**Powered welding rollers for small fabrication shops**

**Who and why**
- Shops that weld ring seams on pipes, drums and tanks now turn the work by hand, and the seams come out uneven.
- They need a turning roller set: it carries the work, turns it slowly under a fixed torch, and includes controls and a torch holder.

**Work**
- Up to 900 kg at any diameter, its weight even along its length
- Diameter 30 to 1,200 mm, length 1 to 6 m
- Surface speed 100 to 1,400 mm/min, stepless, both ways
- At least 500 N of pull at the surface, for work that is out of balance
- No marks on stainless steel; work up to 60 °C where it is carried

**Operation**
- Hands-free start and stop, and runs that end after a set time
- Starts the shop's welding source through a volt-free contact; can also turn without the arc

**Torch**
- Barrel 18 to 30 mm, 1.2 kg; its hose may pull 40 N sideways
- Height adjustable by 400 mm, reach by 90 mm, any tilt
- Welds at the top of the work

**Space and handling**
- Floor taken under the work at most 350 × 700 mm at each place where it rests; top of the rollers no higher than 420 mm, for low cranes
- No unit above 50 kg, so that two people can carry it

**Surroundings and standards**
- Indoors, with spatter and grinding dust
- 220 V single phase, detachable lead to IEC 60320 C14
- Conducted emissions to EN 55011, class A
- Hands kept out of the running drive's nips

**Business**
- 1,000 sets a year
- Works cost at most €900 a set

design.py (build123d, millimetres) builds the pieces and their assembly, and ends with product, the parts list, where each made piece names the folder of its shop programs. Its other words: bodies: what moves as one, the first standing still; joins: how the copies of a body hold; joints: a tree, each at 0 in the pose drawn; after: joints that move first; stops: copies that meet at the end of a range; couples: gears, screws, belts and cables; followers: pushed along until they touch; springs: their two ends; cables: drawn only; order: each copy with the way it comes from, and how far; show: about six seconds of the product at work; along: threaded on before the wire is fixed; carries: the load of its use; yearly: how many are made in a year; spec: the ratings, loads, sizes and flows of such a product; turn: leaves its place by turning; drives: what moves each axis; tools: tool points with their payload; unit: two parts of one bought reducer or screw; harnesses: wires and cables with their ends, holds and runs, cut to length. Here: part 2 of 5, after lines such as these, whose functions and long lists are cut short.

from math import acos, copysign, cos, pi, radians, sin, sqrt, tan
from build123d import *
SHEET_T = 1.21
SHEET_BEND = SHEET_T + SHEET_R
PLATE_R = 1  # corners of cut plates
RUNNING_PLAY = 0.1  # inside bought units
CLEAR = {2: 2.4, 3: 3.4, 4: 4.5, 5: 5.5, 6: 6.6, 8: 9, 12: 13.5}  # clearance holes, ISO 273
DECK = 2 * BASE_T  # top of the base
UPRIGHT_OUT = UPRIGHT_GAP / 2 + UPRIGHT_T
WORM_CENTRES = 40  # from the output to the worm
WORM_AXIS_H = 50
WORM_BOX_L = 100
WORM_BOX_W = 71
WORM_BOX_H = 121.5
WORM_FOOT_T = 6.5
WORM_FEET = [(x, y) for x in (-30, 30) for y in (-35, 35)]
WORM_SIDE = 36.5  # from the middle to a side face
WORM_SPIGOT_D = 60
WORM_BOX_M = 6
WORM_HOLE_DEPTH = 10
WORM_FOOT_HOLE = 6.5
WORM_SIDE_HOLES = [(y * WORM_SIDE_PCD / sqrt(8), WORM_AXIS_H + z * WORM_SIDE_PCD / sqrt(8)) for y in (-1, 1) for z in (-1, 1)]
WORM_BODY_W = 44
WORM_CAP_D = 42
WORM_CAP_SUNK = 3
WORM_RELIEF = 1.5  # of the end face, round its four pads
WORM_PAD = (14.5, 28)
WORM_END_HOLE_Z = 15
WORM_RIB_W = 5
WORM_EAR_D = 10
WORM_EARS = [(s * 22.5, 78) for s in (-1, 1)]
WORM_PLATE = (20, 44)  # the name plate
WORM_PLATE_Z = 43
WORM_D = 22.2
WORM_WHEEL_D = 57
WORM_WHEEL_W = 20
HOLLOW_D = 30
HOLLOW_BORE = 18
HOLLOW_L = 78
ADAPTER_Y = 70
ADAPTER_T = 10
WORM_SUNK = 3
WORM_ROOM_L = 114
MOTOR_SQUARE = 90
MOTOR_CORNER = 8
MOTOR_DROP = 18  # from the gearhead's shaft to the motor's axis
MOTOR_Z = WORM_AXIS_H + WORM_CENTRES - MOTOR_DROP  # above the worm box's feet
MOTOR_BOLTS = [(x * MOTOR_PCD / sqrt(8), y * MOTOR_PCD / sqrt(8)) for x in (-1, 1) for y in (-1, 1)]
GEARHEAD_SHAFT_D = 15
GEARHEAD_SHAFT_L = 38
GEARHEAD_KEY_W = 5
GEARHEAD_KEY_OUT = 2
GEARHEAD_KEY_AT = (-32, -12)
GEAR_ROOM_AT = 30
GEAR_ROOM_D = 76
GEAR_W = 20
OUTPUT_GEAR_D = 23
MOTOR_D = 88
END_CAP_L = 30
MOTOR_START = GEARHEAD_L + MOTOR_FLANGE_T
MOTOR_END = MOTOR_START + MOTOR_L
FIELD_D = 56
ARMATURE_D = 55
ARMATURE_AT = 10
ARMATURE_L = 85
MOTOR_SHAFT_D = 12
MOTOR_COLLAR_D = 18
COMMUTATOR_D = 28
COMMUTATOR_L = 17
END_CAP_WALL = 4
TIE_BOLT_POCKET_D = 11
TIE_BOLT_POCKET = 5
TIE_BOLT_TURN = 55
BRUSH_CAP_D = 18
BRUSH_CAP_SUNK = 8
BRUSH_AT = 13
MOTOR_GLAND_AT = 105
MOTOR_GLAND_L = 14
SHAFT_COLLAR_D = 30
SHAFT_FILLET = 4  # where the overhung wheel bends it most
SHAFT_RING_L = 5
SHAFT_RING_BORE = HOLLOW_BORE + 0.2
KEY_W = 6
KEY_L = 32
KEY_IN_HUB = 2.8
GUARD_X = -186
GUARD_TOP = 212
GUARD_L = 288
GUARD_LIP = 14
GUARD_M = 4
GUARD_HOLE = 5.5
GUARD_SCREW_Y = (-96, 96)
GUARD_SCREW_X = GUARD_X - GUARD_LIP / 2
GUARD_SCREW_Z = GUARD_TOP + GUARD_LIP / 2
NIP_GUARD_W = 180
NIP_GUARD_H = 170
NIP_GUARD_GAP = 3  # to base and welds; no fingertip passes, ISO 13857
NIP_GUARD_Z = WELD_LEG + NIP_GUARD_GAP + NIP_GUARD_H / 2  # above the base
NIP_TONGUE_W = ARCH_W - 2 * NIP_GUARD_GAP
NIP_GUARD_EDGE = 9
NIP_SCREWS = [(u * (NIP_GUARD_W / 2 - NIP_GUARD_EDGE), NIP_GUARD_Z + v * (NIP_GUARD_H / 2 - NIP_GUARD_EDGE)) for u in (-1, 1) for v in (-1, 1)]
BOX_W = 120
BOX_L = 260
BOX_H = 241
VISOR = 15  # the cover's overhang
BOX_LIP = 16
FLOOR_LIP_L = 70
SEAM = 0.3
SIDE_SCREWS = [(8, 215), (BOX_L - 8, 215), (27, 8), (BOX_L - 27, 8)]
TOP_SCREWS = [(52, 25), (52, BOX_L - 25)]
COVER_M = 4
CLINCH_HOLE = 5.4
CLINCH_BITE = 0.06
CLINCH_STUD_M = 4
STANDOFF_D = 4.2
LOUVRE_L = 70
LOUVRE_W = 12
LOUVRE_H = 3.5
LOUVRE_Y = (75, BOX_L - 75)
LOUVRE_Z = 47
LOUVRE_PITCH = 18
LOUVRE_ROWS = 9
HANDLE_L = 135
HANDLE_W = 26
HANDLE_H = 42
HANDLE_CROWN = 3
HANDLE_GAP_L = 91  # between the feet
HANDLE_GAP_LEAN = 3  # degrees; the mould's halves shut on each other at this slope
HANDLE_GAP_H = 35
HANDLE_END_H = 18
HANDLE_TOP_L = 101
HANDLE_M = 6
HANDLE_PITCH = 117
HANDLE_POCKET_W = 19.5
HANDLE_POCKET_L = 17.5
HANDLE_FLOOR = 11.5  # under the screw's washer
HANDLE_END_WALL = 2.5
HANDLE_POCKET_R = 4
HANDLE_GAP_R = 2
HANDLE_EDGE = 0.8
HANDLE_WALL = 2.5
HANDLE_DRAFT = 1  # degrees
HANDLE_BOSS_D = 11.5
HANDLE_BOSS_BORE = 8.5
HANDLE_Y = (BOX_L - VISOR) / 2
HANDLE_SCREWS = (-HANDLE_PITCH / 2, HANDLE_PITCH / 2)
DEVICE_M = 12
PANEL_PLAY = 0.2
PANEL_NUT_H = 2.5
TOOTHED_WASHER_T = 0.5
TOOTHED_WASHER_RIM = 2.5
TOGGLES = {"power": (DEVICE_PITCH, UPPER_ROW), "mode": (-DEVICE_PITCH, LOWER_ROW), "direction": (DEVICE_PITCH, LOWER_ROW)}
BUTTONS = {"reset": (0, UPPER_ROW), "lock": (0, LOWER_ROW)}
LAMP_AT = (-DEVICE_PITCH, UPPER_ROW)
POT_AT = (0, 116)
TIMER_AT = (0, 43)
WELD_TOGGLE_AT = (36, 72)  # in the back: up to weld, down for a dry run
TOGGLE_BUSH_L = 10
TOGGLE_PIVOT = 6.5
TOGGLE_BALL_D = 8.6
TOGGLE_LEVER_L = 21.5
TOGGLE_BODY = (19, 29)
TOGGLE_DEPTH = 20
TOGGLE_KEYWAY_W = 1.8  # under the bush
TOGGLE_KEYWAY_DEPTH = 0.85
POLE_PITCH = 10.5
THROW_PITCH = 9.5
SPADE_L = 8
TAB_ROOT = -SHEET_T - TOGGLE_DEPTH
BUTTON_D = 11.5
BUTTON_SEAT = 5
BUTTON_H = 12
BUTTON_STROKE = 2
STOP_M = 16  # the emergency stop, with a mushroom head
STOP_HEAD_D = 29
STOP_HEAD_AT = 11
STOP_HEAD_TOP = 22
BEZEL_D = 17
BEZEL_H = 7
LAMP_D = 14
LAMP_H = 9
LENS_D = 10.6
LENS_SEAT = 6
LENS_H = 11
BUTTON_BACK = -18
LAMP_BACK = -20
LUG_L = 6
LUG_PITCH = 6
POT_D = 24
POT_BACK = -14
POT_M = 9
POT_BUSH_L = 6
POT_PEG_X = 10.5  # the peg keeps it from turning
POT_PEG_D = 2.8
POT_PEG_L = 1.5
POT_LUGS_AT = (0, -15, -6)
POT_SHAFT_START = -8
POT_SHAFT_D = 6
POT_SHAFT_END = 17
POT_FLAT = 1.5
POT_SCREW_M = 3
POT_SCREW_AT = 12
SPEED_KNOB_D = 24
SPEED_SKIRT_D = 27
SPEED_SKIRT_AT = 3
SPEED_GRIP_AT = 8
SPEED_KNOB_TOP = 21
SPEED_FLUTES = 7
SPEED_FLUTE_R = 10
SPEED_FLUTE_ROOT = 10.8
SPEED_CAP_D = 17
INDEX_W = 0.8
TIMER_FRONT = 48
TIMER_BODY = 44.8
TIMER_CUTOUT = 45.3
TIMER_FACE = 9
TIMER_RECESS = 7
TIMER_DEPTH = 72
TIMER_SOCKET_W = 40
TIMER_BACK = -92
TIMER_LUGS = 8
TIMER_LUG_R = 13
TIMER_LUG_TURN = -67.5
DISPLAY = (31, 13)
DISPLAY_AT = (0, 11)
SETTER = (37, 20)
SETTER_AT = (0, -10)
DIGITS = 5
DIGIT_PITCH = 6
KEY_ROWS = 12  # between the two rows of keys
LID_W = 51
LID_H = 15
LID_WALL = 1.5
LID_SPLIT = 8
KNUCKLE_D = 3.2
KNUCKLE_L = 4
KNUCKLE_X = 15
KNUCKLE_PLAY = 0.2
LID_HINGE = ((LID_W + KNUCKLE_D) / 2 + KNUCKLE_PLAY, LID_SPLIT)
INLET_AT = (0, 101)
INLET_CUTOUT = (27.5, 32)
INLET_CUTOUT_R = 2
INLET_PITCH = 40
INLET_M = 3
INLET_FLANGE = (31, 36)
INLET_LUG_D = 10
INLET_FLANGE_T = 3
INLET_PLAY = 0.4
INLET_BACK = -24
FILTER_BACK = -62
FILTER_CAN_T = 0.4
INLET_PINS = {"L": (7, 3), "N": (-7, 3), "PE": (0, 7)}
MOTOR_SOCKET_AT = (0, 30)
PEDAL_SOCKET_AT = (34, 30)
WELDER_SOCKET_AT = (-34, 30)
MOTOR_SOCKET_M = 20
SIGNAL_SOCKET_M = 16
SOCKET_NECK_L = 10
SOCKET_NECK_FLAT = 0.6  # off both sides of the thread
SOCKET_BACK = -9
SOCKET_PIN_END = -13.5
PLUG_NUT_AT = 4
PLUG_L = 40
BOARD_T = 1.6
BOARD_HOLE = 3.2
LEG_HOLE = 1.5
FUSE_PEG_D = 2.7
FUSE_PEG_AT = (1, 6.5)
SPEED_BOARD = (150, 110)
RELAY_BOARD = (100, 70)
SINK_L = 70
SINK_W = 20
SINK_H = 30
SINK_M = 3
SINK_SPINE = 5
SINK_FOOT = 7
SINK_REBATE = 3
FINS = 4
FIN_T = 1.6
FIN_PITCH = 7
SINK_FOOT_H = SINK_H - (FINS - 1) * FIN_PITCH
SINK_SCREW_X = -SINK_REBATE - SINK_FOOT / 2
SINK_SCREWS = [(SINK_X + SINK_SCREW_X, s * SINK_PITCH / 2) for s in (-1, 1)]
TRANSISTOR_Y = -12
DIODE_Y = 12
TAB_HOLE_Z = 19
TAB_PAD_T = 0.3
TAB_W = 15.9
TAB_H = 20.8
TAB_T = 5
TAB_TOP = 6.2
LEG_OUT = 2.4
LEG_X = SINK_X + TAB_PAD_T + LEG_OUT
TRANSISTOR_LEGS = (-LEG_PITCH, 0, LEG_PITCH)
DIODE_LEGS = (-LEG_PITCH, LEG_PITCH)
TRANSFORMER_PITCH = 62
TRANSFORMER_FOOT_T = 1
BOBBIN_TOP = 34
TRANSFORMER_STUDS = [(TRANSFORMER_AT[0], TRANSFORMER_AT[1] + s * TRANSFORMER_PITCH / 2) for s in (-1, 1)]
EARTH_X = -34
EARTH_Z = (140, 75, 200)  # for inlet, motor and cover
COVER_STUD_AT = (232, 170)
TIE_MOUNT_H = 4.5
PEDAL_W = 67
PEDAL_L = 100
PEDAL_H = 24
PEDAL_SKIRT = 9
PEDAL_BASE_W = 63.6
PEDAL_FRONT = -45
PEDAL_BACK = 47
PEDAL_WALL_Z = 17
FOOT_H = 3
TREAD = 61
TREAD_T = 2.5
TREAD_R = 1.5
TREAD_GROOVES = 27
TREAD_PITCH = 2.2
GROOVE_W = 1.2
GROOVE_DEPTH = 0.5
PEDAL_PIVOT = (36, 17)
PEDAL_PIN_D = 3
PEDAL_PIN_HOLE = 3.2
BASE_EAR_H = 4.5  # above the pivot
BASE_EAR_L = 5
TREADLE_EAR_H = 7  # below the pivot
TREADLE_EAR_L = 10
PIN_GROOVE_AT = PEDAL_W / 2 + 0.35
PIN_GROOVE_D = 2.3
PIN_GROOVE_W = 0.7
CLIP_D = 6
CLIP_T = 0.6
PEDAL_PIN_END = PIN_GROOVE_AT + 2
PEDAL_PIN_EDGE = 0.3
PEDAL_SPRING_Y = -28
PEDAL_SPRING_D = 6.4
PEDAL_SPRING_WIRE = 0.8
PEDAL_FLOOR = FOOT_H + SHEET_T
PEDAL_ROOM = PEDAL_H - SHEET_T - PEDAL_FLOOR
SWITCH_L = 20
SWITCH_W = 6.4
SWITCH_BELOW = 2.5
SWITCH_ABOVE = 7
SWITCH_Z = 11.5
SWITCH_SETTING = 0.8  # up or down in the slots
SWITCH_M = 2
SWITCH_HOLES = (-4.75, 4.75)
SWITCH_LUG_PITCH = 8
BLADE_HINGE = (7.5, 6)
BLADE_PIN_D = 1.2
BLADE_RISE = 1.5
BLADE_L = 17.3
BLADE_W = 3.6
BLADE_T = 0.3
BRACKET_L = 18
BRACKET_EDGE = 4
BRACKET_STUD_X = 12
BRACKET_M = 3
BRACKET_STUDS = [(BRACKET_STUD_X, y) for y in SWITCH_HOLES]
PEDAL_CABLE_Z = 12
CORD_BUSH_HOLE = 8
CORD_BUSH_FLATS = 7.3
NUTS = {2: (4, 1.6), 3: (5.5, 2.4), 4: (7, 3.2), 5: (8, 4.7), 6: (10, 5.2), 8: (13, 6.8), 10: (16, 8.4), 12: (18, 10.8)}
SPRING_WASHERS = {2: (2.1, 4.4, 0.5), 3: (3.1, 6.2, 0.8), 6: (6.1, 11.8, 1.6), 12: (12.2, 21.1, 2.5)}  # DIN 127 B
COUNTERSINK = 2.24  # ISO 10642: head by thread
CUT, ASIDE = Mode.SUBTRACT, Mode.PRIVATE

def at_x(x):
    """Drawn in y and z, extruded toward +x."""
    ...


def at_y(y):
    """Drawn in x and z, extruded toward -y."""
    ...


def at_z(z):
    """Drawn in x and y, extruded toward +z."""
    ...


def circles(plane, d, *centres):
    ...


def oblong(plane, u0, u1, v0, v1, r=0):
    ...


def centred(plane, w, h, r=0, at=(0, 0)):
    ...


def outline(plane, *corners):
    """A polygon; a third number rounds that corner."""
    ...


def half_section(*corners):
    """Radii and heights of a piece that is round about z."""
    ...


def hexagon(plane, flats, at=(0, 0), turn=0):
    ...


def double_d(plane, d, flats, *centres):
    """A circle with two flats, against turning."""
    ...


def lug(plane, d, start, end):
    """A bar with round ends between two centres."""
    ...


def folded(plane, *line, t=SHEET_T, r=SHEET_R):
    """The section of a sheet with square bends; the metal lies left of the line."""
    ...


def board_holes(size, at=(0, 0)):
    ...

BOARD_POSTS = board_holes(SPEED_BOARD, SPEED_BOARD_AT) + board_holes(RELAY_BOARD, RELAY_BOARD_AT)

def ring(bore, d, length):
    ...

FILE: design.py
def make_shaft_ring():
    """Between the hollow shaft and the collar; its bevel clears the fillet."""
    bore, r = SHAFT_RING_BORE / 2, SHAFT_COLLAR_D / 2
    with BuildPart() as piece:
        revolve(half_section((bore, 0), (r, 0), (r, SHAFT_RING_L), (bore + SHAFT_FILLET, SHAFT_RING_L), (bore, SHAFT_RING_L - SHAFT_FILLET)))
    return piece.part


def make_nip_guard():
    """Drawn from the foot of its upright."""
    with BuildPart() as guard:
        extrude(centred(at_z(0), NIP_GUARD_W, NIP_GUARD_H, NIP_GUARD_EDGE, (0, NIP_GUARD_Z)), SHEET_T)
        extrude(oblong(at_z(0), -NIP_TONGUE_W / 2, NIP_TONGUE_W / 2, NIP_GUARD_GAP, NIP_GUARD_Z, PLATE_R), SHEET_T)
        with Locations(*NIP_SCREWS):
            Hole(CLEAR[GUARD_M] / 2)
    return guard.part


def make_guard():
    """Drawn from the wheels' plane and the floor."""
    lip, foot = -UPRIGHT_OUT - SHEET_T, DECK + SHEET_T
    line = (lip, GUARD_TOP + GUARD_LIP), (lip, GUARD_TOP), (GUARD_X, GUARD_TOP), (GUARD_X, foot), (GUARD_X - GUARD_LIP, foot)
    with BuildPart() as guard:
        extrude(folded(at_y(0), *line), GUARD_L / 2, both=True)
        extrude(circles(at_z(DECK), GUARD_HOLE, *[(GUARD_SCREW_X, y) for y in GUARD_SCREW_Y]), SHEET_T, mode=CUT)
        extrude(circles(at_x(-UPRIGHT_OUT), GUARD_HOLE, *[(y, GUARD_SCREW_Z) for y in GUARD_SCREW_Y]), -SHEET_T, mode=CUT)
    return guard.part


def make_key():
    with BuildPart() as key:
        with BuildSketch():
            SlotOverall(KEY_L, KEY_W)
        extrude(amount=KEY_W)
        chamfer(key.edges().filter_by(Plane.XY), 0.3)
    return key.part


def spring_washer(m):
    bore, d, t = SPRING_WASHERS[m]
    with BuildPart() as washer:
        add(ring(bore, d, t))
        with Locations(Location((d / 2, 0, t / 2), (30, 0, 0))):
            Box(d, 0.6, d, mode=CUT)
    return washer.part


def make_worm_box():
    """Worm box 040, on its feet; the output lies along x, and the worm along y above it."""
    half, output, worm = WORM_BOX_L / 2, (0, WORM_AXIS_H), (0, WORM_AXIS_H + WORM_CENTRES)
    post, boss_d, neck_d = WORM_FEET[-1][1] + NUTS[WORM_BOX_M][0] / 2 + 0.15, 14, 56
    end, middle = at_y(WORM_RELIEF - half), WORM_BOX_H / 2
    with BuildPart() as box:
        extrude(oblong(at_x(0), -half, half, 0, WORM_BOX_H, 4), WORM_BOX_W / 2, both=True)
        for s in (-1, 1):
            extrude(oblong(at_x(s * WORM_BODY_W / 2), WORM_FOOT_T - half, half - WORM_FOOT_T, WORM_FOOT_T, WORM_BOX_H - WORM_FOOT_T, 2),
                    s * WORM_BOX_W, mode=CUT)
        for s in (-1, 1):
            extrude(oblong(at_x(0), s * post, s * half, 4, WORM_PAD[1]), WORM_BOX_W / 2, both=True)  # corner posts, which hold the nuts
        extrude(circles(at_x(0), WORM_SPIGOT_D + 6, output), WORM_SIDE, both=True)
        extrude(circles(at_x(0), boss_d, *WORM_SIDE_HOLES), WORM_SIDE, both=True)
        extrude(circles(at_x(0), WORM_SPIGOT_D, output), HOLLOW_L / 2, both=True)
        for s in (-1, 1):
            extrude(circles(at_x(s * WORM_SIDE), WORM_BOX_M, *WORM_SIDE_HOLES), -s * WORM_HOLE_DEPTH, mode=CUT)
        for w, h in ((WORM_BOX_W - 2 * WORM_PAD[0], WORM_BOX_H), (WORM_BOX_W, WORM_BOX_H - 2 * WORM_PAD[1])):
            extrude(centred(end, w, h, at=(0, middle)), WORM_RELIEF, mode=CUT)
        for s in (-1, 1):
            extrude(centred(end, WORM_RIB_W, WORM_BOX_H - 2 * WORM_PAD[1], at=(s * (WORM_BOX_W - WORM_RIB_W) / 2, middle)), WORM_RELIEF / 2)
        extrude(centred(end, *WORM_PLATE, PLATE_R, (0, WORM_PLATE_Z)), WORM_RELIEF / 3)
        extrude(circles(end, WORM_CAP_D + 4, worm), WORM_RELIEF + 1)
        extrude(circles(end, WORM_EAR_D, *WORM_EARS), WORM_RELIEF)
        extrude(circles(at_y(-half), WORM_EAR_D / 2, *WORM_EARS), -WORM_EAR_D / 2, mode=CUT)
        extrude(circles(at_y(-half), WORM_FOOT_HOLE, *[(x, middle + copysign(middle - WORM_END_HOLE_Z, y)) for x, y in WORM_FEET]),
                -WORM_HOLE_DEPTH, mode=CUT)
        extrude(circles(at_y(WORM_CAP_SUNK - half), WORM_CAP_D, worm), WORM_HOLE_DEPTH, mode=CUT)
        extrude(circles(at_y(ADAPTER_Y), neck_d, worm), ADAPTER_Y - half)
        extrude(centred(at_y(ADAPTER_Y), MOTOR_SQUARE, MOTOR_SQUARE + 4, MOTOR_CORNER, (0, MOTOR_Z + 2)), ADAPTER_T)
        extrude(circles(at_y(ADAPTER_Y), WORM_BOX_M, *[(x, MOTOR_Z + z) for x, z in MOTOR_BOLTS]), ADAPTER_T, mode=CUT)
        extrude(circles(at_y(ADAPTER_Y), WORM_D + 2 * RUNNING_PLAY, worm), WORM_ROOM_L, mode=CUT)
        extrude(circles(at_x(0), HOLLOW_D + 2 * RUNNING_PLAY, output), HOLLOW_L, both=True, mode=CUT)
        extrude(circles(at_x(0), WORM_WHEEL_D + 5, output), WORM_WHEEL_W / 2 + RUNNING_PLAY, both=True, mode=CUT)
        for z in (0, WORM_BOX_H - WORM_FOOT_T):
            extrude(circles(at_z(z), WORM_FOOT_HOLE, *WORM_FEET), WORM_FOOT_T, mode=CUT)
    return box.part


def make_worm_cap():
    with BuildPart() as cap:
        revolve(half_section((0, 0), (WORM_CAP_D / 2, 0), (WORM_CAP_D / 2, 3.5, 0.8), (0, 3.5)))
    return cap.part


def make_worm_wheel():
    with BuildPart() as wheel:
        Cylinder(HOLLOW_D / 2, HOLLOW_L)
        Cylinder(WORM_WHEEL_D / 2, WORM_WHEEL_W)
        Hole(HOLLOW_BORE / 2)
        extrude(oblong(at_z(0), 0, HOLLOW_BORE / 2 + KEY_IN_HUB, -KEY_W / 2, KEY_W / 2), HOLLOW_L, both=True, mode=CUT)
    return wheel.part


def make_worm():
    """From the adapter's face inward, with a keyed bore for the gearhead's shaft."""
    depth, keyway = GEARHEAD_SHAFT_L + 2, GEARHEAD_SHAFT_D / 2 + GEARHEAD_KEY_OUT + 3 * RUNNING_PLAY
    with BuildPart() as worm:
        extrude(circles(at_z(-WORM_SUNK), WORM_D), WORM_SUNK + RUNNING_PLAY - WORM_ROOM_L)
        extrude(circles(at_z(0), GEARHEAD_SHAFT_D), -depth, mode=CUT)
        extrude(oblong(at_z(0), 0, keyway, -GEARHEAD_KEY_W / 2, GEARHEAD_KEY_W / 2), -depth, mode=CUT)
    return worm.part


# Gear motor: its pieces lie along z from the gearhead's face, and its shaft is offset toward -y.


def make_gearhead():
    with BuildPart() as head:
        extrude(centred(at_z(0), MOTOR_SQUARE, MOTOR_SQUARE, MOTOR_CORNER), MOTOR_START)
        with Locations(*MOTOR_BOLTS):
            Hole(CLEAR[WORM_BOX_M] / 2)
        extrude(circles(at_z(0), GEARHEAD_SHAFT_D + RUNNING_PLAY, (0, -MOTOR_DROP)), GEAR_ROOM_AT, mode=CUT)
        extrude(circles(at_z(GEAR_ROOM_AT), GEAR_ROOM_D), GEAR_W + 2 * RUNNING_PLAY, mode=CUT)
        extrude(circles(at_z(GEAR_ROOM_AT), MOTOR_SHAFT_D + RUNNING_PLAY), MOTOR_START, mode=CUT)
    return head.part


def make_gearhead_shaft():
    with BuildPart() as shaft:
        extrude(circles(at_z(-GEARHEAD_SHAFT_L), GEARHEAD_SHAFT_D), GEARHEAD_SHAFT_L + GEAR_ROOM_AT + GEAR_W)
        extrude(circles(at_z(GEAR_ROOM_AT + RUNNING_PLAY), OUTPUT_GEAR_D), GEAR_W)
        extrude(lug(at_x(0), GEARHEAD_KEY_W, *[(0, z) for z in GEARHEAD_KEY_AT]), GEARHEAD_SHAFT_D / 2 + GEARHEAD_KEY_OUT)
    return shaft.part


def make_motor_case():
    with BuildPart() as case:
        revolve(oblong(Plane.XZ, FIELD_D / 2, MOTOR_D / 2, MOTOR_START, MOTOR_END))
        extrude(hexagon(at_y(MOTOR_D / 2 + 3), 15, (0, MOTOR_GLAND_AT)), 6)  # cable gland
        extrude(circles(at_y(MOTOR_D / 2 + MOTOR_GLAND_L), 14, (0, MOTOR_GLAND_AT)), MOTOR_GLAND_L)
    return case.part


def make_motor_end_cap():
    r, field, journal = MOTOR_SQUARE / 2, FIELD_D / 2, (MOTOR_SHAFT_D + RUNNING_PLAY) / 2
    room, top = MOTOR_END + COMMUTATOR_L + 1, MOTOR_END + END_CAP_L
    floor = top - END_CAP_WALL
    with BuildPart() as cap:
        revolve(half_section((field, MOTOR_END), (r, MOTOR_END), (r - 0.5, top, END_CAP_WALL), (0, top), (0, floor),
                             (journal, floor), (journal, room), (field, room)))
        for s in (-1, 1):
            extrude(circles(at_x(s * (r - BRUSH_CAP_SUNK)), BRUSH_CAP_D, (0, MOTOR_END + BRUSH_AT)), s * r, mode=CUT)
        with Locations((0, 0, top)), PolarLocations(r - END_CAP_WALL, 2, TIE_BOLT_TURN):
            Hole(TIE_BOLT_POCKET_D / 2, TIE_BOLT_POCKET)
    return cap.part


def make_brush_cap():
    with BuildPart() as cap:
        revolve(half_section((0, 0), (BRUSH_CAP_D / 2, 0), (BRUSH_CAP_D / 2, 8.5), (7.5, 8.5), (7.5, 7.5), (6.5, 7.5), (6.5, 8.5), (0, 8.5)))
        extrude(centred(at_z(7), 1.5, 14), 2, mode=CUT)
    return cap.part


def make_armature():
    start, end = GEAR_ROOM_AT + 1, MOTOR_END + END_CAP_L - END_CAP_WALL - RUNNING_PLAY
    with BuildPart() as armature:
        extrude(circles(at_z(start), MOTOR_SHAFT_D), end - start)
        extrude(circles(at_z(MOTOR_START + RUNNING_PLAY), MOTOR_COLLAR_D), ARMATURE_AT)
        extrude(circles(at_z(MOTOR_START + ARMATURE_AT), ARMATURE_D), ARMATURE_L)
        extrude(circles(at_z(MOTOR_END), COMMUTATOR_D), COMMUTATOR_L)
    return armature.part


# Control box


def toggle_holes(plane, *centres):
    """Each has a key for the keyway in the toggle's bush."""
    r = (DEVICE_M + PANEL_PLAY) / 2
    with BuildSketch(plane) as holes:
        with Locations(*centres):
            Circle(r)
            with Locations((0, -r)):
                Rectangle(TOGGLE_KEYWAY_W - PANEL_PLAY, 2 * TOGGLE_KEYWAY_DEPTH, mode=CUT)
    return holes.sketch


def socket_neck(plane, d, *centres):
    """The section of a round socket's thread, or its hole."""
    return double_d(plane, d, d - 2 * SOCKET_NECK_FLAT, *centres)


def make_case():
    """The right wall, from which panel, back, floor and top lip are folded; their lips carry the cover."""
    right, left, top = BOX_W / 2, SHEET_T - BOX_W / 2, BOX_H - SHEET_T
    with BuildPart() as case:
        extrude(folded(at_z(SHEET_BEND), (left, BOX_LIP), (left, 0), (right, 0), (right, BOX_L), (left, BOX_L), (left, BOX_L - BOX_LIP)),
                top - 2 * SHEET_BEND)
        for y in (BOX_LIP + 1 + FLOOR_LIP_L, BOX_L - BOX_LIP - 1):  # the brake's punch passes between the floor's two lips
            extrude(folded(at_y(y), (left, BOX_LIP), (left, 0), (0, 0)), FLOOR_LIP_L)
        extrude(folded(at_y(BOX_L - SHEET_BEND), (left + SHEET_BEND, 0), (right, 0), (right, top), (right - BOX_LIP, top)), BOX_L - 2 * SHEET_BEND)
        for y in (SHEET_T, BOX_L):
            extrude(oblong(at_y(y), left + SHEET_BEND, right - SHEET_BEND, 0, top), SHEET_T)
        with Locations(*[(right, y, z) for y in (0, BOX_L) for z in (0, top)]):
            Box(*[2 * (SHEET_BEND + 2 * SEAM)] * 3, mode=CUT)  # corner reliefs
        extrude(circles(at_x(left), CLINCH_HOLE, *SIDE_SCREWS), SHEET_T, mode=CUT)
        extrude(circles(at_z(top), CLINCH_HOLE, *TOP_SCREWS), -SHEET_T, mode=CUT)
        panel, back = at_y(SHEET_T), at_y(BOX_L)
        for opening in (
            circles(panel, DEVICE_M + PANEL_PLAY, LAMP_AT, BUTTONS["reset"]),
            circles(panel, STOP_M + PANEL_PLAY, BUTTONS["lock"]),
            toggle_holes(panel, *TOGGLES.values()),
            toggle_holes(back, WELD_TOGGLE_AT),
            circles(panel, POT_M + PANEL_PLAY, POT_AT),
            circles(panel, POT_PEG_D + PANEL_PLAY, (POT_AT[0] + POT_PEG_X, POT_AT[1])),
            centred(panel, TIMER_CUTOUT, TIMER_CUTOUT, at=TIMER_AT),
            centred(back, *INLET_CUTOUT, INLET_CUTOUT_R, INLET_AT),
            circles(back, CLEAR[INLET_M], *[(INLET_AT[0] + s * INLET_PITCH / 2, INLET_AT[1]) for s in (-1, 1)]),
            socket_neck(back, MOTOR_SOCKET_M + PANEL_PLAY, MOTOR_SOCKET_AT),
            socket_neck(back, SIGNAL_SOCKET_M + PANEL_PLAY, PEDAL_SOCKET_AT, WELDER_SOCKET_AT),
            circles(back, CLINCH_STUD_M, *[(EARTH_X, z) for z in EARTH_Z]),
            circles(at_x(right - SHEET_T), STANDOFF_D, *BOARD_POSTS),
            circles(at_z(0), CLINCH_STUD_M, *TRANSFORMER_STUDS),
        ):
            extrude(opening, SHEET_T, mode=CUT)
    return case.part


def louvre_hood():
    """A hood on x = 0 that stands out toward -x, with its open edge on z = 0."""
    end = LOUVRE_L / 2
    with BuildPart() as hood:
        extrude(outline(at_y(0), (0, 0), (0, LOUVRE_W), (-LOUVRE_H, 0)), end, both=True)
        ends = outline(at_z(0), (0, -end), (0, end), (-LOUVRE_H, end - LOUVRE_H), (-LOUVRE_H, LOUVRE_H - end))
        extrude(ends, LOUVRE_W, mode=Mode.INTERSECT)
    return hood.part


def make_cover():
    """The left side and the top, which overhangs the panel."""
    left = -BOX_W / 2
    rows = [(y, LOUVRE_Z + k * LOUVRE_PITCH) for y in LOUVRE_Y for k in range(LOUVRE_ROWS)]
    hood = louvre_hood()
    with BuildPart() as cover:
        extrude(folded(at_y(BOX_L), (BOX_W / 2, BOX_H), (left, BOX_H), (left, 0)), BOX_L + VISOR)
        extrude(outline(at_x(left), (0, 0), (-VISOR, BOX_H - SHEET_BEND), (-VISOR, 0)), SHEET_T, mode=CUT)
        with Locations(*[(left, y, z) for y, z in rows]):
            add(hood)
        with Locations(*[(left + SHEET_T, y, z) for y, z in rows]):
            add(hood, mode=CUT)
        extrude(circles(at_x(left), CLEAR[COVER_M], *SIDE_SCREWS), SHEET_T, mode=CUT)
        extrude(circles(at_x(left), CLINCH_STUD_M, COVER_STUD_AT), SHEET_T, mode=CUT)
        extrude(circles(at_z(BOX_H), CLEAR[COVER_M], *TOP_SCREWS), -SHEET_T, mode=CUT)
        extrude(circles(at_z(BOX_H), CLEAR[HANDLE_M], *[(0, HANDLE_Y + y) for y in HANDLE_SCREWS]), -SHEET_T, mode=CUT)
    return cover.part

def handle_section(inset=0):
    """Across the grip, or across its hollow."""
    side, lean = HANDLE_W / 2, tan(radians(HANDLE_DRAFT))
    crown_r = ((side - (HANDLE_H - HANDLE_CROWN) * lean) ** 2 + HANDLE_CROWN**2) / (2 * HANDLE_CROWN)
    with BuildSketch(Plane.XZ) as section:
        with Locations((0, HANDLE_H - crown_r)):
            Circle(crown_r - inset)
        Trapezoid(HANDLE_W - 2 * inset, HANDLE_H + 1, 90 - HANDLE_DRAFT, align=(Align.CENTER, Align.MIN), mode=Mode.INTERSECT)
    return section.sketch


def handle_gap():
    gap = HANDLE_GAP_L / 2
    under = gap - HANDLE_GAP_H * tan(radians(HANDLE_GAP_LEAN))
    return outline(at_x(0), (-gap, 0), (gap, 0), (under, HANDLE_GAP_H, HANDLE_GAP_R), (-under, HANDLE_GAP_H, HANDLE_GAP_R))


def handle_foot_hollows():
    """The pocket for the screw's head, and under its floor the hollows on both sides of a U-shaped boss."""
    far, screw = HANDLE_L / 2 - HANDLE_END_WALL, (0, HANDLE_PITCH / 2)
    near = far - HANDLE_POCKET_L
    pocket = oblong(at_z(0), -HANDLE_POCKET_W / 2, HANDLE_POCKET_W / 2, near, far, HANDLE_POCKET_R)
    with BuildSketch() as underside:
        add(oblong(at_z(0), -HANDLE_POCKET_W / 2, HANDLE_POCKET_W / 2, near, far))
        add(lug(at_z(0), HANDLE_BOSS_D, screw, (0, HANDLE_L)), mode=CUT)
        add(lug(at_z(0), HANDLE_BOSS_BORE, screw, (0, HANDLE_L)) & pocket)
        fillet([v for v in underside.vertices() if abs(v.Y - screw[1]) > 1], 1.5 * HANDLE_EDGE)
    with BuildPart() as hollows:
        extrude(Pos(0, 0, HANDLE_FLOOR) * pocket, HANDLE_H, taper=-HANDLE_DRAFT)
        extrude(underside.sketch, HANDLE_FLOOR - HANDLE_WALL, taper=HANDLE_DRAFT)
        fillet(hollows.edges().filter_by(Plane.XY).filter_by_position(Axis.Z, 1, HANDLE_H), HANDLE_EDGE)
        extrude(circles(at_z(0), CLEAR[HANDLE_M], screw), HANDLE_H, taper=-HANDLE_DRAFT)
    return hollows.part


def make_handle():
    end, gap = HANDLE_L / 2, HANDLE_GAP_L / 2
    shoulder = end - HANDLE_END_H * tan(radians(HANDLE_DRAFT))
    half = [(end, 0), (shoulder, HANDLE_END_H), (HANDLE_TOP_L / 2, HANDLE_H + 0.5)]
    foot_hollows = handle_foot_hollows()
    with BuildPart() as grip_hollow:
        extrude(centred(at_z(0), HANDLE_W, HANDLE_GAP_L), HANDLE_H, taper=HANDLE_GAP_LEAN)
        extrude(handle_section(HANDLE_WALL), gap, both=True, mode=Mode.INTERSECT)
        fillet(grip_hollow.edges().filter_by_position(Axis.Z, 1, HANDLE_H), HANDLE_WALL / 2)
    with BuildPart() as handle:
        extrude(handle_section(), end, both=True)
        extrude(outline(at_x(0), *half, *[(-y, z) for y, z in half[::-1]]), HANDLE_W, both=True, mode=Mode.INTERSECT)
        fillet(handle.edges().filter_by_position(Axis.Z, 1, HANDLE_H), HANDLE_EDGE)
        extrude(handle_gap(), HANDLE_W, both=True, mode=CUT)
        add(grip_hollow.part, mode=CUT)
        with PolarLocations(0, 2):
            add(foot_hollows, mode=CUT)
    return handle.part


def make_speed_board():
    with BuildPart() as board:
        extrude(centred(at_z(0), *SPEED_BOARD), BOARD_T)
        with Locations(*board_holes(SPEED_BOARD), *SINK_SCREWS):
            Hole(BOARD_HOLE / 2)
        with Locations(*[(LEG_X, TRANSISTOR_Y + y) for y in TRANSISTOR_LEGS], *[(LEG_X, DIODE_Y + y) for y in DIODE_LEGS]):
            Hole(LEG_HOLE / 2)
        with Locations(FUSE_PEG_AT):
            Hole(FUSE_PEG_D / 2)
    return board.part


def make_relay_board():
    with BuildPart() as board:
        extrude(centred(at_z(0), *RELAY_BOARD), BOARD_T)
        with Locations(*board_holes(RELAY_BOARD)):
            Hole(BOARD_HOLE / 2)
    return board.part


def sink_section():
    """The power parts lie on x = 0; the foot stands back from their pads."""
    with BuildSketch(Plane.XZ) as section:
        with Locations((0, SINK_H)):
            Rectangle(SINK_SPINE, SINK_H - SINK_REBATE, align=Align.MAX)
        with Locations(*[(0, SINK_H - k * FIN_PITCH) for k in range(FINS)]):
            Rectangle(SINK_W, FIN_T, align=Align.MAX)
        with Locations((SINK_SCREW_X, SINK_FOOT_H / 2)):
            Rectangle(SINK_FOOT, SINK_FOOT_H)
    return section.sketch


def make_heat_sink():
    with BuildPart() as sink:
        extrude(sink_section(), SINK_L / 2, both=True)
        extrude(circles(at_z(0), SINK_M, *[(SINK_SCREW_X, y) for _, y in SINK_SCREWS]), SINK_FOOT_H, mode=CUT)
        extrude(circles(at_x(0), SINK_M, (TRANSISTOR_Y, TAB_HOLE_Z), (DIODE_Y, TAB_HOLE_Z)), -SINK_SPINE, mode=CUT)
    return sink.part


def power_part(legs):
    """TO-247, from the hole in its back; its legs point toward -y."""
    with BuildPart() as part:
        extrude(oblong(at_z(0), -TAB_W / 2, TAB_W / 2, TAB_TOP - TAB_H, TAB_TOP), TAB_T)
        Hole(3.6 / 2)
        for x in legs:
            extrude(oblong(at_z(LEG_OUT), x - 0.6, x + 0.6, -TAB_HOLE_Z - BOARD_T - 1.5, TAB_TOP - TAB_H), 0.3, both=True)
    return part.part


def make_insulating_pad():
    with BuildPart() as pad:
        extrude(centred(at_z(0), 22, 25, at=(0, -3.5)), TAB_PAD_T)
        Hole(3.1 / 2)
    return pad.part


# Panel devices: the panel's outer face is z = 0, and their bodies lie behind it.


def solder_lug():
    with BuildPart() as piece:
        extrude(centred(at_z(0), 0.5, 2.8), -LUG_L)
    return piece.part


def toothed_washer(m):
    """Under a panel nut, pressed flat."""
    return ring(m + PANEL_PLAY, m + 2 * TOOTHED_WASHER_RIM, TOOTHED_WASHER_T)


def make_toggle_switch():
    r, socket = DEVICE_M / 2, (TOGGLE_BALL_D + RUNNING_PLAY) / 2
    floor = TOGGLE_PIVOT - TOGGLE_BALL_D / 2 - 2 * RUNNING_PLAY
    with BuildPart() as switch:
        extrude(centred(at_z(-SHEET_T), *TOGGLE_BODY, 1), -TOGGLE_DEPTH)
        revolve(half_section((0, -SHEET_T), (r, -SHEET_T), (r, TOGGLE_BUSH_L - 0.8), (r - 0.8, TOGGLE_BUSH_L),
                             (socket, TOGGLE_BUSH_L), (socket, floor), (0, floor)))
        extrude(centred(at_z(-SHEET_T), TOGGLE_KEYWAY_W, 2 * TOGGLE_KEYWAY_DEPTH, at=(0, -r)), SHEET_T + TOGGLE_BUSH_L, mode=CUT)
        with Locations((0, 0, TAB_ROOT - SPADE_L / 2)), GridLocations(POLE_PITCH, THROW_PITCH, 2, 3):
            Box(6.3, 0.8, SPADE_L)  # tabs, DIN 46244
    return switch.part


def make_toggle_lever():
    """From its pivot."""
    with BuildPart() as lever:
        Sphere(TOGGLE_BALL_D / 2)
        revolve(half_section((0, 0), (1.8, 0), (2.8, TOGGLE_LEVER_L, 2.4), (0, TOGGLE_LEVER_L)))
    return lever.part


def make_button_body(m=DEVICE_M, bezel_d=BEZEL_D):
    r, bezel, bore, floor = m / 2, bezel_d / 2, (BUTTON_D + RUNNING_PLAY) / 2, BUTTON_SEAT - BUTTON_STROKE
    terminal = solder_lug()
    with BuildPart() as body:
        revolve(half_section((0, BUTTON_BACK), (r, BUTTON_BACK), (r, 0), (bezel, 0), (bezel - 1, BEZEL_H, 0.8),
                             (bore, BEZEL_H), (bore, floor), (0, floor)))
        with Locations((0, 0, BUTTON_BACK)), GridLocations(LUG_PITCH, 0, 2, 1):
            add(terminal)
    return body.part


def make_button_cap():
    with BuildPart() as cap:
        revolve(half_section((0, BUTTON_SEAT), (BUTTON_D / 2, BUTTON_SEAT), (BUTTON_D / 2, BUTTON_H, 1), (0, BUTTON_H)))
    return cap.part


def make_stop_head():
    stem, r = BUTTON_D / 2, STOP_HEAD_D / 2
    with BuildPart() as head:
        revolve(half_section((0, BUTTON_SEAT), (stem, BUTTON_SEAT), (stem, STOP_HEAD_AT), (r, STOP_HEAD_AT, 1),
                             (r, STOP_HEAD_TOP, 4), (0, STOP_HEAD_TOP)))
    return head.part


def make_pilot_lamp():
    r, bezel, lens = DEVICE_M / 2, LAMP_D / 2, LENS_D / 2
    terminal = solder_lug()
    with BuildPart() as lamp:
        revolve(half_section((0, LAMP_BACK), (r, LAMP_BACK), (r, 0), (bezel, 0), (bezel - 0.3, LAMP_H), (lens, LAMP_H),
                             (lens, LENS_SEAT), (0, LENS_SEAT)))
        with Locations((0, 0, LAMP_BACK)), GridLocations(LUG_PITCH, 0, 2, 1):
            add(terminal)
    return lamp.part


def make_pilot_lens():
    with BuildPart() as lens:
        revolve(half_section((0, LENS_SEAT), (LENS_D / 2, LENS_SEAT), (LENS_D / 2, LENS_H, 1.5), (0, LENS_H)))
    return lens.part


def make_potentiometer():
    r, bush, bore = POT_D / 2, POT_M / 2, POT_SHAFT_D / 2 + 0.03
    with BuildPart() as pot:
        revolve(half_section((0, POT_BACK), (r, POT_BACK), (r, -SHEET_T), (bush, -SHEET_T), (bush, POT_BUSH_L),
                             (bore, POT_BUSH_L), (bore, POT_SHAFT_START), (0, POT_SHAFT_START)))
        extrude(circles(at_z(-SHEET_T), POT_PEG_D, (POT_PEG_X, 0)), POT_PEG_L)
        with Locations(POT_LUGS_AT), GridLocations(LUG_PITCH, 0, 3, 1):
            Box(2.5, 2 * LUG_L, 0.5)
    return pot.part


def make_pot_shaft():
    r = POT_SHAFT_D / 2
    with BuildPart() as shaft:
        revolve(half_section((0, POT_SHAFT_START), (r, POT_SHAFT_START), (r, POT_SHAFT_END - 0.5), (r - 0.5, POT_SHAFT_END), (0, POT_SHAFT_END)))
        extrude(oblong(at_z(POT_SHAFT_END), -r, r, -r, POT_FLAT - r), -9, mode=CUT)
    return shaft.part


def make_speed_knob():
    """Its skirt hides the panel nut; its index line points toward +y, and its set screw lies opposite."""
    r, skirt, cap, bore, hollow = SPEED_KNOB_D / 2, SPEED_SKIRT_D / 2, SPEED_CAP_D / 2, POT_SHAFT_D / 2, POT_M
    top, roof = SPEED_KNOB_TOP, POT_BUSH_L + 1
    with BuildPart() as knob:
        revolve(half_section((hollow, SPEED_SKIRT_AT), (skirt, SPEED_SKIRT_AT), (skirt, SPEED_GRIP_AT - 2),
                             (r + 0.2, SPEED_GRIP_AT), (r - 0.2, top, 0.8), (cap, top),
                             (cap, top - 1), (0, top - 1), (0, POT_SHAFT_END), (bore, POT_SHAFT_END), (bore, roof), (hollow, roof)))
        with BuildSketch(at_z(SPEED_GRIP_AT)):
            with PolarLocations(SPEED_FLUTE_ROOT + SPEED_FLUTE_R, SPEED_FLUTES, -90):
                Circle(SPEED_FLUTE_R)
        extrude(amount=top, mode=CUT)
        extrude(oblong(at_z(top), -INDEX_W / 2, INDEX_W / 2, 0, skirt), -INDEX_W / 2, mode=CUT)
        extrude(circles(at_y(0), POT_SCREW_M, (0, POT_SCREW_AT)), skirt, mode=CUT)
    return knob.part


def make_knob_cap():
    r, top = SPEED_CAP_D / 2, SPEED_KNOB_TOP
    with BuildPart() as cap:
        revolve(half_section((0, top - 1), (r, top - 1), (r, top), (0, top + 0.3)))
    return cap.part


def make_timer():
    """With the eight-pin socket on its back."""
    with BuildPart() as timer:
        extrude(centred(at_z(0), TIMER_FRONT, TIMER_FRONT, 1.5), TIMER_FACE)
        extrude(centred(at_z(0), TIMER_BODY, TIMER_BODY, 1), -TIMER_DEPTH)
        extrude(centred(at_z(0), TIMER_SOCKET_W, TIMER_SOCKET_W, 3), TIMER_BACK)
        with Locations((0, 0, TIMER_BACK - LUG_L / 2)), PolarLocations(TIMER_LUG_R, TIMER_LUGS, TIMER_LUG_TURN):
            Box(0.5, 3, LUG_L)
        extrude(centred(at_z(TIMER_RECESS), *DISPLAY, at=DISPLAY_AT), TIMER_FACE, mode=CUT)
        extrude(centred(at_z(TIMER_RECESS), *SETTER, 1, SETTER_AT), TIMER_FACE, mode=CUT)
    return timer.part


def make_timer_display():
    with BuildPart() as display:
        extrude(centred(at_z(TIMER_RECESS), *DISPLAY, at=DISPLAY_AT), 1.5)
    return display.part


def make_timer_setter():
    """Each digit wheel lies between two keys."""
    with BuildPart() as setter:
        extrude(centred(at_z(TIMER_RECESS), *SETTER, 1, SETTER_AT), 3)
        with Locations((*SETTER_AT, TIMER_RECESS + 3)):
            with GridLocations(DIGIT_PITCH, KEY_ROWS, DIGITS, 2):
                Box(3, 2.5, 5)
            with GridLocations(DIGIT_PITCH, 0, DIGITS, 1):
                Box(3.5, 5.5, 2, mode=CUT)
    return setter.part


def make_lid_frame():
    """It grips the timer's bezel, and carries the middle knuckle with its two pins."""
    y, z = LID_HINGE
    with BuildPart() as frame:
        extrude(centred(at_z(0), LID_W, LID_W, 2 * LID_WALL), LID_SPLIT)
        extrude(circles(at_x(0), KNUCKLE_D, LID_HINGE), KNUCKLE_X - KNUCKLE_PLAY / 2, both=True)
        extrude(outline(at_x(0), (LID_W / 2, 0), (y, 0), (y + 1, z), (LID_W / 2, z)), KNUCKLE_X - KNUCKLE_PLAY / 2, both=True)
        extrude(circles(at_x(0), KNUCKLE_D / 2 - KNUCKLE_PLAY, LID_HINGE), KNUCKLE_X + KNUCKLE_L, both=True)
        extrude(centred(at_z(0), TIMER_FRONT, TIMER_FRONT, LID_WALL), LID_SPLIT, mode=CUT)
    return frame.part


def make_timer_lid():
    """Hinged at the top, with a grip at the bottom."""
    y, z = LID_HINGE
    with BuildPart() as lid:
        extrude(centred(at_z(LID_SPLIT), LID_W, LID_W, 2 * LID_WALL), LID_H - LID_SPLIT)
        fillet(lid.edges().group_by(Axis.Z)[-1], LID_WALL)
        extrude(centred(at_z(0), TIMER_FRONT + 0.4, TIMER_FRONT + 0.4, LID_WALL), LID_H - LID_WALL, mode=CUT)
        extrude(centred(at_z(LID_H), 42, 42, 1), -0.4, mode=CUT)
        extrude(centred(at_z(LID_SPLIT), 14, 2.4, at=(0, -LID_W / 2)), 4)
        for s in (-1, 1):
            side = at_x(s * KNUCKLE_X)
            extrude(outline(side, (LID_W / 2 - 0.5, z), (y + 1, z), (y, z + 4), (LID_W / 2 - 0.5, z + 4)), s * KNUCKLE_L)
            extrude(circles(side, KNUCKLE_D, LID_HINGE), s * KNUCKLE_L)
            extrude(circles(side, KNUCKLE_D / 2, LID_HINGE), s * KNUCKLE_L, mode=CUT)
    return lid.part


def make_timer_clip():
    with BuildPart() as clip:
        extrude(centred(at_z(-SHEET_T), 51, 56, 2), -10)
        extrude(centred(at_z(0), TIMER_BODY, TIMER_BODY, 1), -15, mode=CUT)
    return clip.part


def inlet_section(inset=0):
    """The filter's can, which passes through the cut-out, or what lies in it."""
    return centred(at_z(0), *[size - INLET_PLAY - 2 * inset for size in INLET_CUTOUT], INLET_CUTOUT_R - inset)


def make_mains_inlet():
    with BuildPart() as inlet:
        extrude(centred(at_z(0), *INLET_FLANGE, INLET_CUTOUT_R), INLET_FLANGE_T)
        extrude(lug(at_z(0), INLET_LUG_D, (-INLET_PITCH / 2, 0), (INLET_PITCH / 2, 0)), INLET_FLANGE_T)
        extrude(inlet_section(FILTER_CAN_T), INLET_BACK)
        extrude(outline(at_z(INLET_FLANGE_T), (-12.3, -3.3), (12.3, -3.3), (12.3, 8.3), (7.3, 13.3), (-7.3, 13.3), (-12.3, 8.3)), -16.5, mode=CUT)
        extrude(centred(at_z(INLET_FLANGE_T), 24, 8, at=(0, -10.2)), -0.8, mode=CUT)  # fuse drawer
        for at in INLET_PINS.values():
            extrude(centred(at_z(-14), 2, 4, at=at), 15.5)
        with Locations((0, 0, INLET_FLANGE_T)), GridLocations(INLET_PITCH, 0, 2, 1):
            CounterSinkHole(CLEAR[INLET_M] / 2, COUNTERSINK * INLET_M / 2, counter_sink_angle=90)
    return inlet.part


def make_mains_filter():
    """Choke and capacitors are potted in the can behind the inlet; its tabs are the load side."""
    with BuildPart() as can:
        extrude(inlet_section(), FILTER_BACK)
        extrude(inlet_section(FILTER_CAN_T), INLET_BACK, mode=CUT)
        with Locations(*[(*at, FILTER_BACK - SPADE_L / 2) for at in INLET_PINS.values()]):
            Box(0.8, 4.8, SPADE_L)  # tabs, DIN 46244
    return can.part


def round_socket(d, poles):
    """Its collar lies behind the panel."""
    r, collar, bore, behind = d / 2, d / 2 + 1.5, d / 2 - 1.4, -SHEET_T - PANEL_NUT_H
    with BuildPart() as socket:
        revolve(half_section((0, SOCKET_BACK), (r, SOCKET_BACK), (r, behind), (collar, behind), (collar, -SHEET_T), (0, -SHEET_T)))
        extrude(socket_neck(at_z(-SHEET_T), d), SHEET_T + SOCKET_NECK_L)
        extrude(circles(at_z(0), 2 * bore), SOCKET_NECK_L, mode=CUT)
        with PolarLocations(d / 4, poles):
            Cylinder(1, -SOCKET_PIN_END, align=(Align.CENTER, Align.CENTER, Align.MAX))  # solder cups
            Hole(1, 7)
    return socket.part


def round_plug(d, poles):
    r, insert, ring_nut, shell, gland = [d / 2 + step for step in (0, -1.5, 1.5, -0.5, -2.5)]
    nut_end, shell_end = PLUG_NUT_AT + SOCKET_NECK_L, 0.7 * PLUG_L
    with BuildPart() as plug:
        revolve(half_section((0, 0.5), (insert, 0.5), (insert, SOCKET_NECK_L), (r, SOCKET_NECK_L), (r, PLUG_NUT_AT),
                             (ring_nut, PLUG_NUT_AT), (ring_nut, nut_end),
                             (shell, nut_end), (shell, shell_end), (gland, shell_end + 5), (gland, PLUG_L), (0, PLUG_L)))
        with PolarLocations(d / 4, poles):
            Cylinder(0.98, 12)
    return plug.part


def make_transformer():
    """EI 48 in a clamp frame with two feet."""
    with BuildPart() as transformer:
        extrude(centred(at_z(0), 22, TRANSFORMER_PITCH + 11, 3), TRANSFORMER_FOOT_T)
        extrude(centred(at_z(0), 26, 50), 43)
        extrude(centred(at_z(BOBBIN_TOP), 46, 31, 6), -25)
        with GridLocations(0, TRANSFORMER_PITCH, 1, 2):
            Hole(CLEAR[CLINCH_STUD_M] / 2)
    return transformer.part


def make_tie_mount():
    """The loom runs along y."""
    with BuildPart() as mount:
        extrude(centred(at_z(0), 19, 19, 1.5), 1.5)
        extrude(centred(at_z(0), 5, 8), TIE_MOUNT_H)
        extrude(centred(at_z(1.5), 5, 4), 1.8, mode=CUT)
    return mount.part


def clinch_standoff(length):
    """M3; its head is pressed into the sheet."""
    r = STANDOFF_D / 2
    with BuildPart() as piece:
        revolve(half_section((1.5, 0), (r + CLINCH_BITE, 0), (r + CLINCH_BITE, 0.8), (r, 0.8), (r, length), (1.5, length)))
    return piece.part


def make_clinch_nut():
    with BuildPart() as piece:
        revolve(half_section((2, -0.9), (CLINCH_HOLE / 2, -0.9), (CLINCH_HOLE / 2, 0), (3.95, 0), (3.95, 2), (2, 2)))
    return piece.part


# Pedal


def make_pedal_base():
    """A tray; its front wall stops the treadle below, and its back wall above."""
    side, front, back = PEDAL_BASE_W / 2, PEDAL_FRONT + SHEET_BEND, PEDAL_BACK - SHEET_BEND
    ear = PEDAL_PIVOT[1] + BASE_EAR_H
    with BuildPart() as base:
        extrude(folded(at_y(back), (-side, ear), (-side, FOOT_H), (side, FOOT_H), (side, ear)), back - front)
        extrude(outline(at_x(0), (front, PEDAL_WALL_Z - 1), (PEDAL_PIVOT[0] - BASE_EAR_L, ear), (front, ear)), side, both=True, mode=CUT)
        extrude(folded(at_x(0), (PEDAL_FRONT, PEDAL_WALL_Z), (PEDAL_FRONT, FOOT_H), (PEDAL_BACK, FOOT_H), (PEDAL_BACK, PEDAL_H - SHEET_T)),
                side - SHEET_BEND, both=True)
        extrude(circles(at_x(0), PEDAL_PIN_HOLE, PEDAL_PIVOT), side, both=True, mode=CUT)
        extrude(double_d(at_y(PEDAL_BACK), CORD_BUSH_HOLE, CORD_BUSH_FLATS, (0, PEDAL_CABLE_Z)), SHEET_T, mode=CUT)
        extrude(circles(at_z(FOOT_H), STANDOFF_D, (0, PEDAL_SPRING_Y)), SHEET_T, mode=CUT)
        extrude(circles(at_z(FOOT_H), BRACKET_M, *BRACKET_STUDS), SHEET_T, mode=CUT)
    return base.part


def make_treadle():
    side, end = PEDAL_W / 2, PEDAL_L / 2
    front, hem, ear = SHEET_BEND - end, PEDAL_H - PEDAL_SKIRT, PEDAL_PIVOT[1] - TREADLE_EAR_H
    with BuildPart() as treadle:
        extrude(folded(at_y(end), (side, ear), (side, PEDAL_H), (-side, PEDAL_H), (-side, ear)), end - front)
        extrude(outline(at_x(0), (front, hem), (front, ear), (PEDAL_PIVOT[0] - TREADLE_EAR_L, ear)), side, both=True, mode=CUT)
        extrude(folded(at_x(0), (0, PEDAL_H), (-end, PEDAL_H), (-end, hem)), side - SHEET_BEND, both=True)
        extrude(oblong(at_y(SHEET_T - end), -side, side, hem, PEDAL_H - SHEET_BEND), SHEET_T)
        extrude(circles(at_x(0), PEDAL_PIN_HOLE, PEDAL_PIVOT), side, both=True, mode=CUT)
        extrude(circles(at_z(PEDAL_H), STANDOFF_D, (0, PEDAL_SPRING_Y)), -SHEET_T, mode=CUT)
    return treadle.part


def make_tread():
    groove_r = GROOVE_W**2 / (8 * GROOVE_DEPTH) + GROOVE_DEPTH / 2
    with BuildPart() as tread:
        extrude(centred(at_z(0), TREAD, TREAD, TREAD_R), TREAD_T)
        with BuildSketch(Plane.XZ):
            with Locations((0, TREAD_T - GROOVE_DEPTH + groove_r)), GridLocations(TREAD_PITCH, 0, TREAD_GROOVES, 1):
                Circle(groove_r)
        extrude(amount=TREAD / 2, both=True, mode=CUT)
    return tread.part


def make_pedal_pin():
    with BuildPart() as piece:
        Cylinder(PEDAL_PIN_D / 2, 2 * PEDAL_PIN_END)
        chamfer(piece.edges().filter_by(GeomType.CIRCLE), PEDAL_PIN_EDGE)
        for s in (-1, 1):
            revolve(oblong(Plane.XZ, PIN_GROOVE_D / 2, PEDAL_PIN_D, s * PIN_GROOVE_AT, s * (PIN_GROOVE_AT + PIN_GROOVE_W)), mode=CUT)
    return piece.part


def make_pedal_spring():
    return ring(PEDAL_SPRING_D - 2 * PEDAL_SPRING_WIRE, PEDAL_SPRING_D, PEDAL_ROOM)


def make_switch_bracket():
    """The switch is set in its slots so that the treadle lands 0.8 past the click."""
    wall = SWITCH_W / 2
    with BuildPart() as bracket:
        extrude(folded(at_y(0), (wall, SWITCH_Z + BRACKET_EDGE), (wall, PEDAL_FLOOR), (BRACKET_STUD_X + BRACKET_EDGE, PEDAL_FLOOR)),
                BRACKET_L / 2, both=True)
        for y in SWITCH_HOLES:
            extrude(lug(at_x(wall), CLEAR[SWITCH_M], (y, SWITCH_Z - SWITCH_SETTING), (y, SWITCH_Z + SWITCH_SETTING)), SHEET_T, mode=CUT)
        with Locations(*BRACKET_STUDS):
            Hole(CLEAR[BRACKET_M] / 2)
    return bracket.part


def make_microswitch():
    """From the middle between its holes."""
    y, z = BLADE_HINGE
    with BuildPart() as switch:
        extrude(oblong(at_x(0), -SWITCH_L / 2, SWITCH_L / 2, -SWITCH_BELOW, SWITCH_ABOVE), SWITCH_W / 2, both=True)
        extrude(circles(at_x(0), CLEAR[SWITCH_M], *[(y, 0) for y in SWITCH_HOLES]), SWITCH_W, both=True, mode=CUT)
        extrude(circles(at_x(0), BLADE_PIN_D + RUNNING_PLAY, BLADE_HINGE), (BLADE_W + BLADE_PIN_D) / 2 + RUNNING_PLAY, both=True, mode=CUT)
        extrude(centred(at_z(z), BLADE_W + 2 * RUNNING_PLAY, BLADE_PIN_D, at=(0, y)), SWITCH_ABOVE, mode=CUT)
        with Locations((0, 0, -SWITCH_BELOW)), GridLocations(0, SWITCH_LUG_PITCH, 1, 3):
            Box(2, 0.5, LUG_L)
    return switch.part


def make_microswitch_lever():
    """From its hinge, pressed flat."""
    with BuildPart() as lever:
        extrude(circles(at_x(0), BLADE_PIN_D), (BLADE_W + BLADE_PIN_D) / 2, both=True)
        extrude(folded(at_x(0), (BLADE_T / 2, 0), (BLADE_T / 2, BLADE_RISE), (-BLADE_L, BLADE_RISE), t=BLADE_T, r=BLADE_T), BLADE_W / 2, both=True)
    return lever.part


def make_e_clip():
    with BuildPart() as clip:
        add(ring(PIN_GROOVE_D, CLIP_D, CLIP_T))
        extrude(oblong(at_z(0), 0, CLIP_D / 2, -0.95, 0.95), CLIP_T, mode=CUT)
    return clip.part
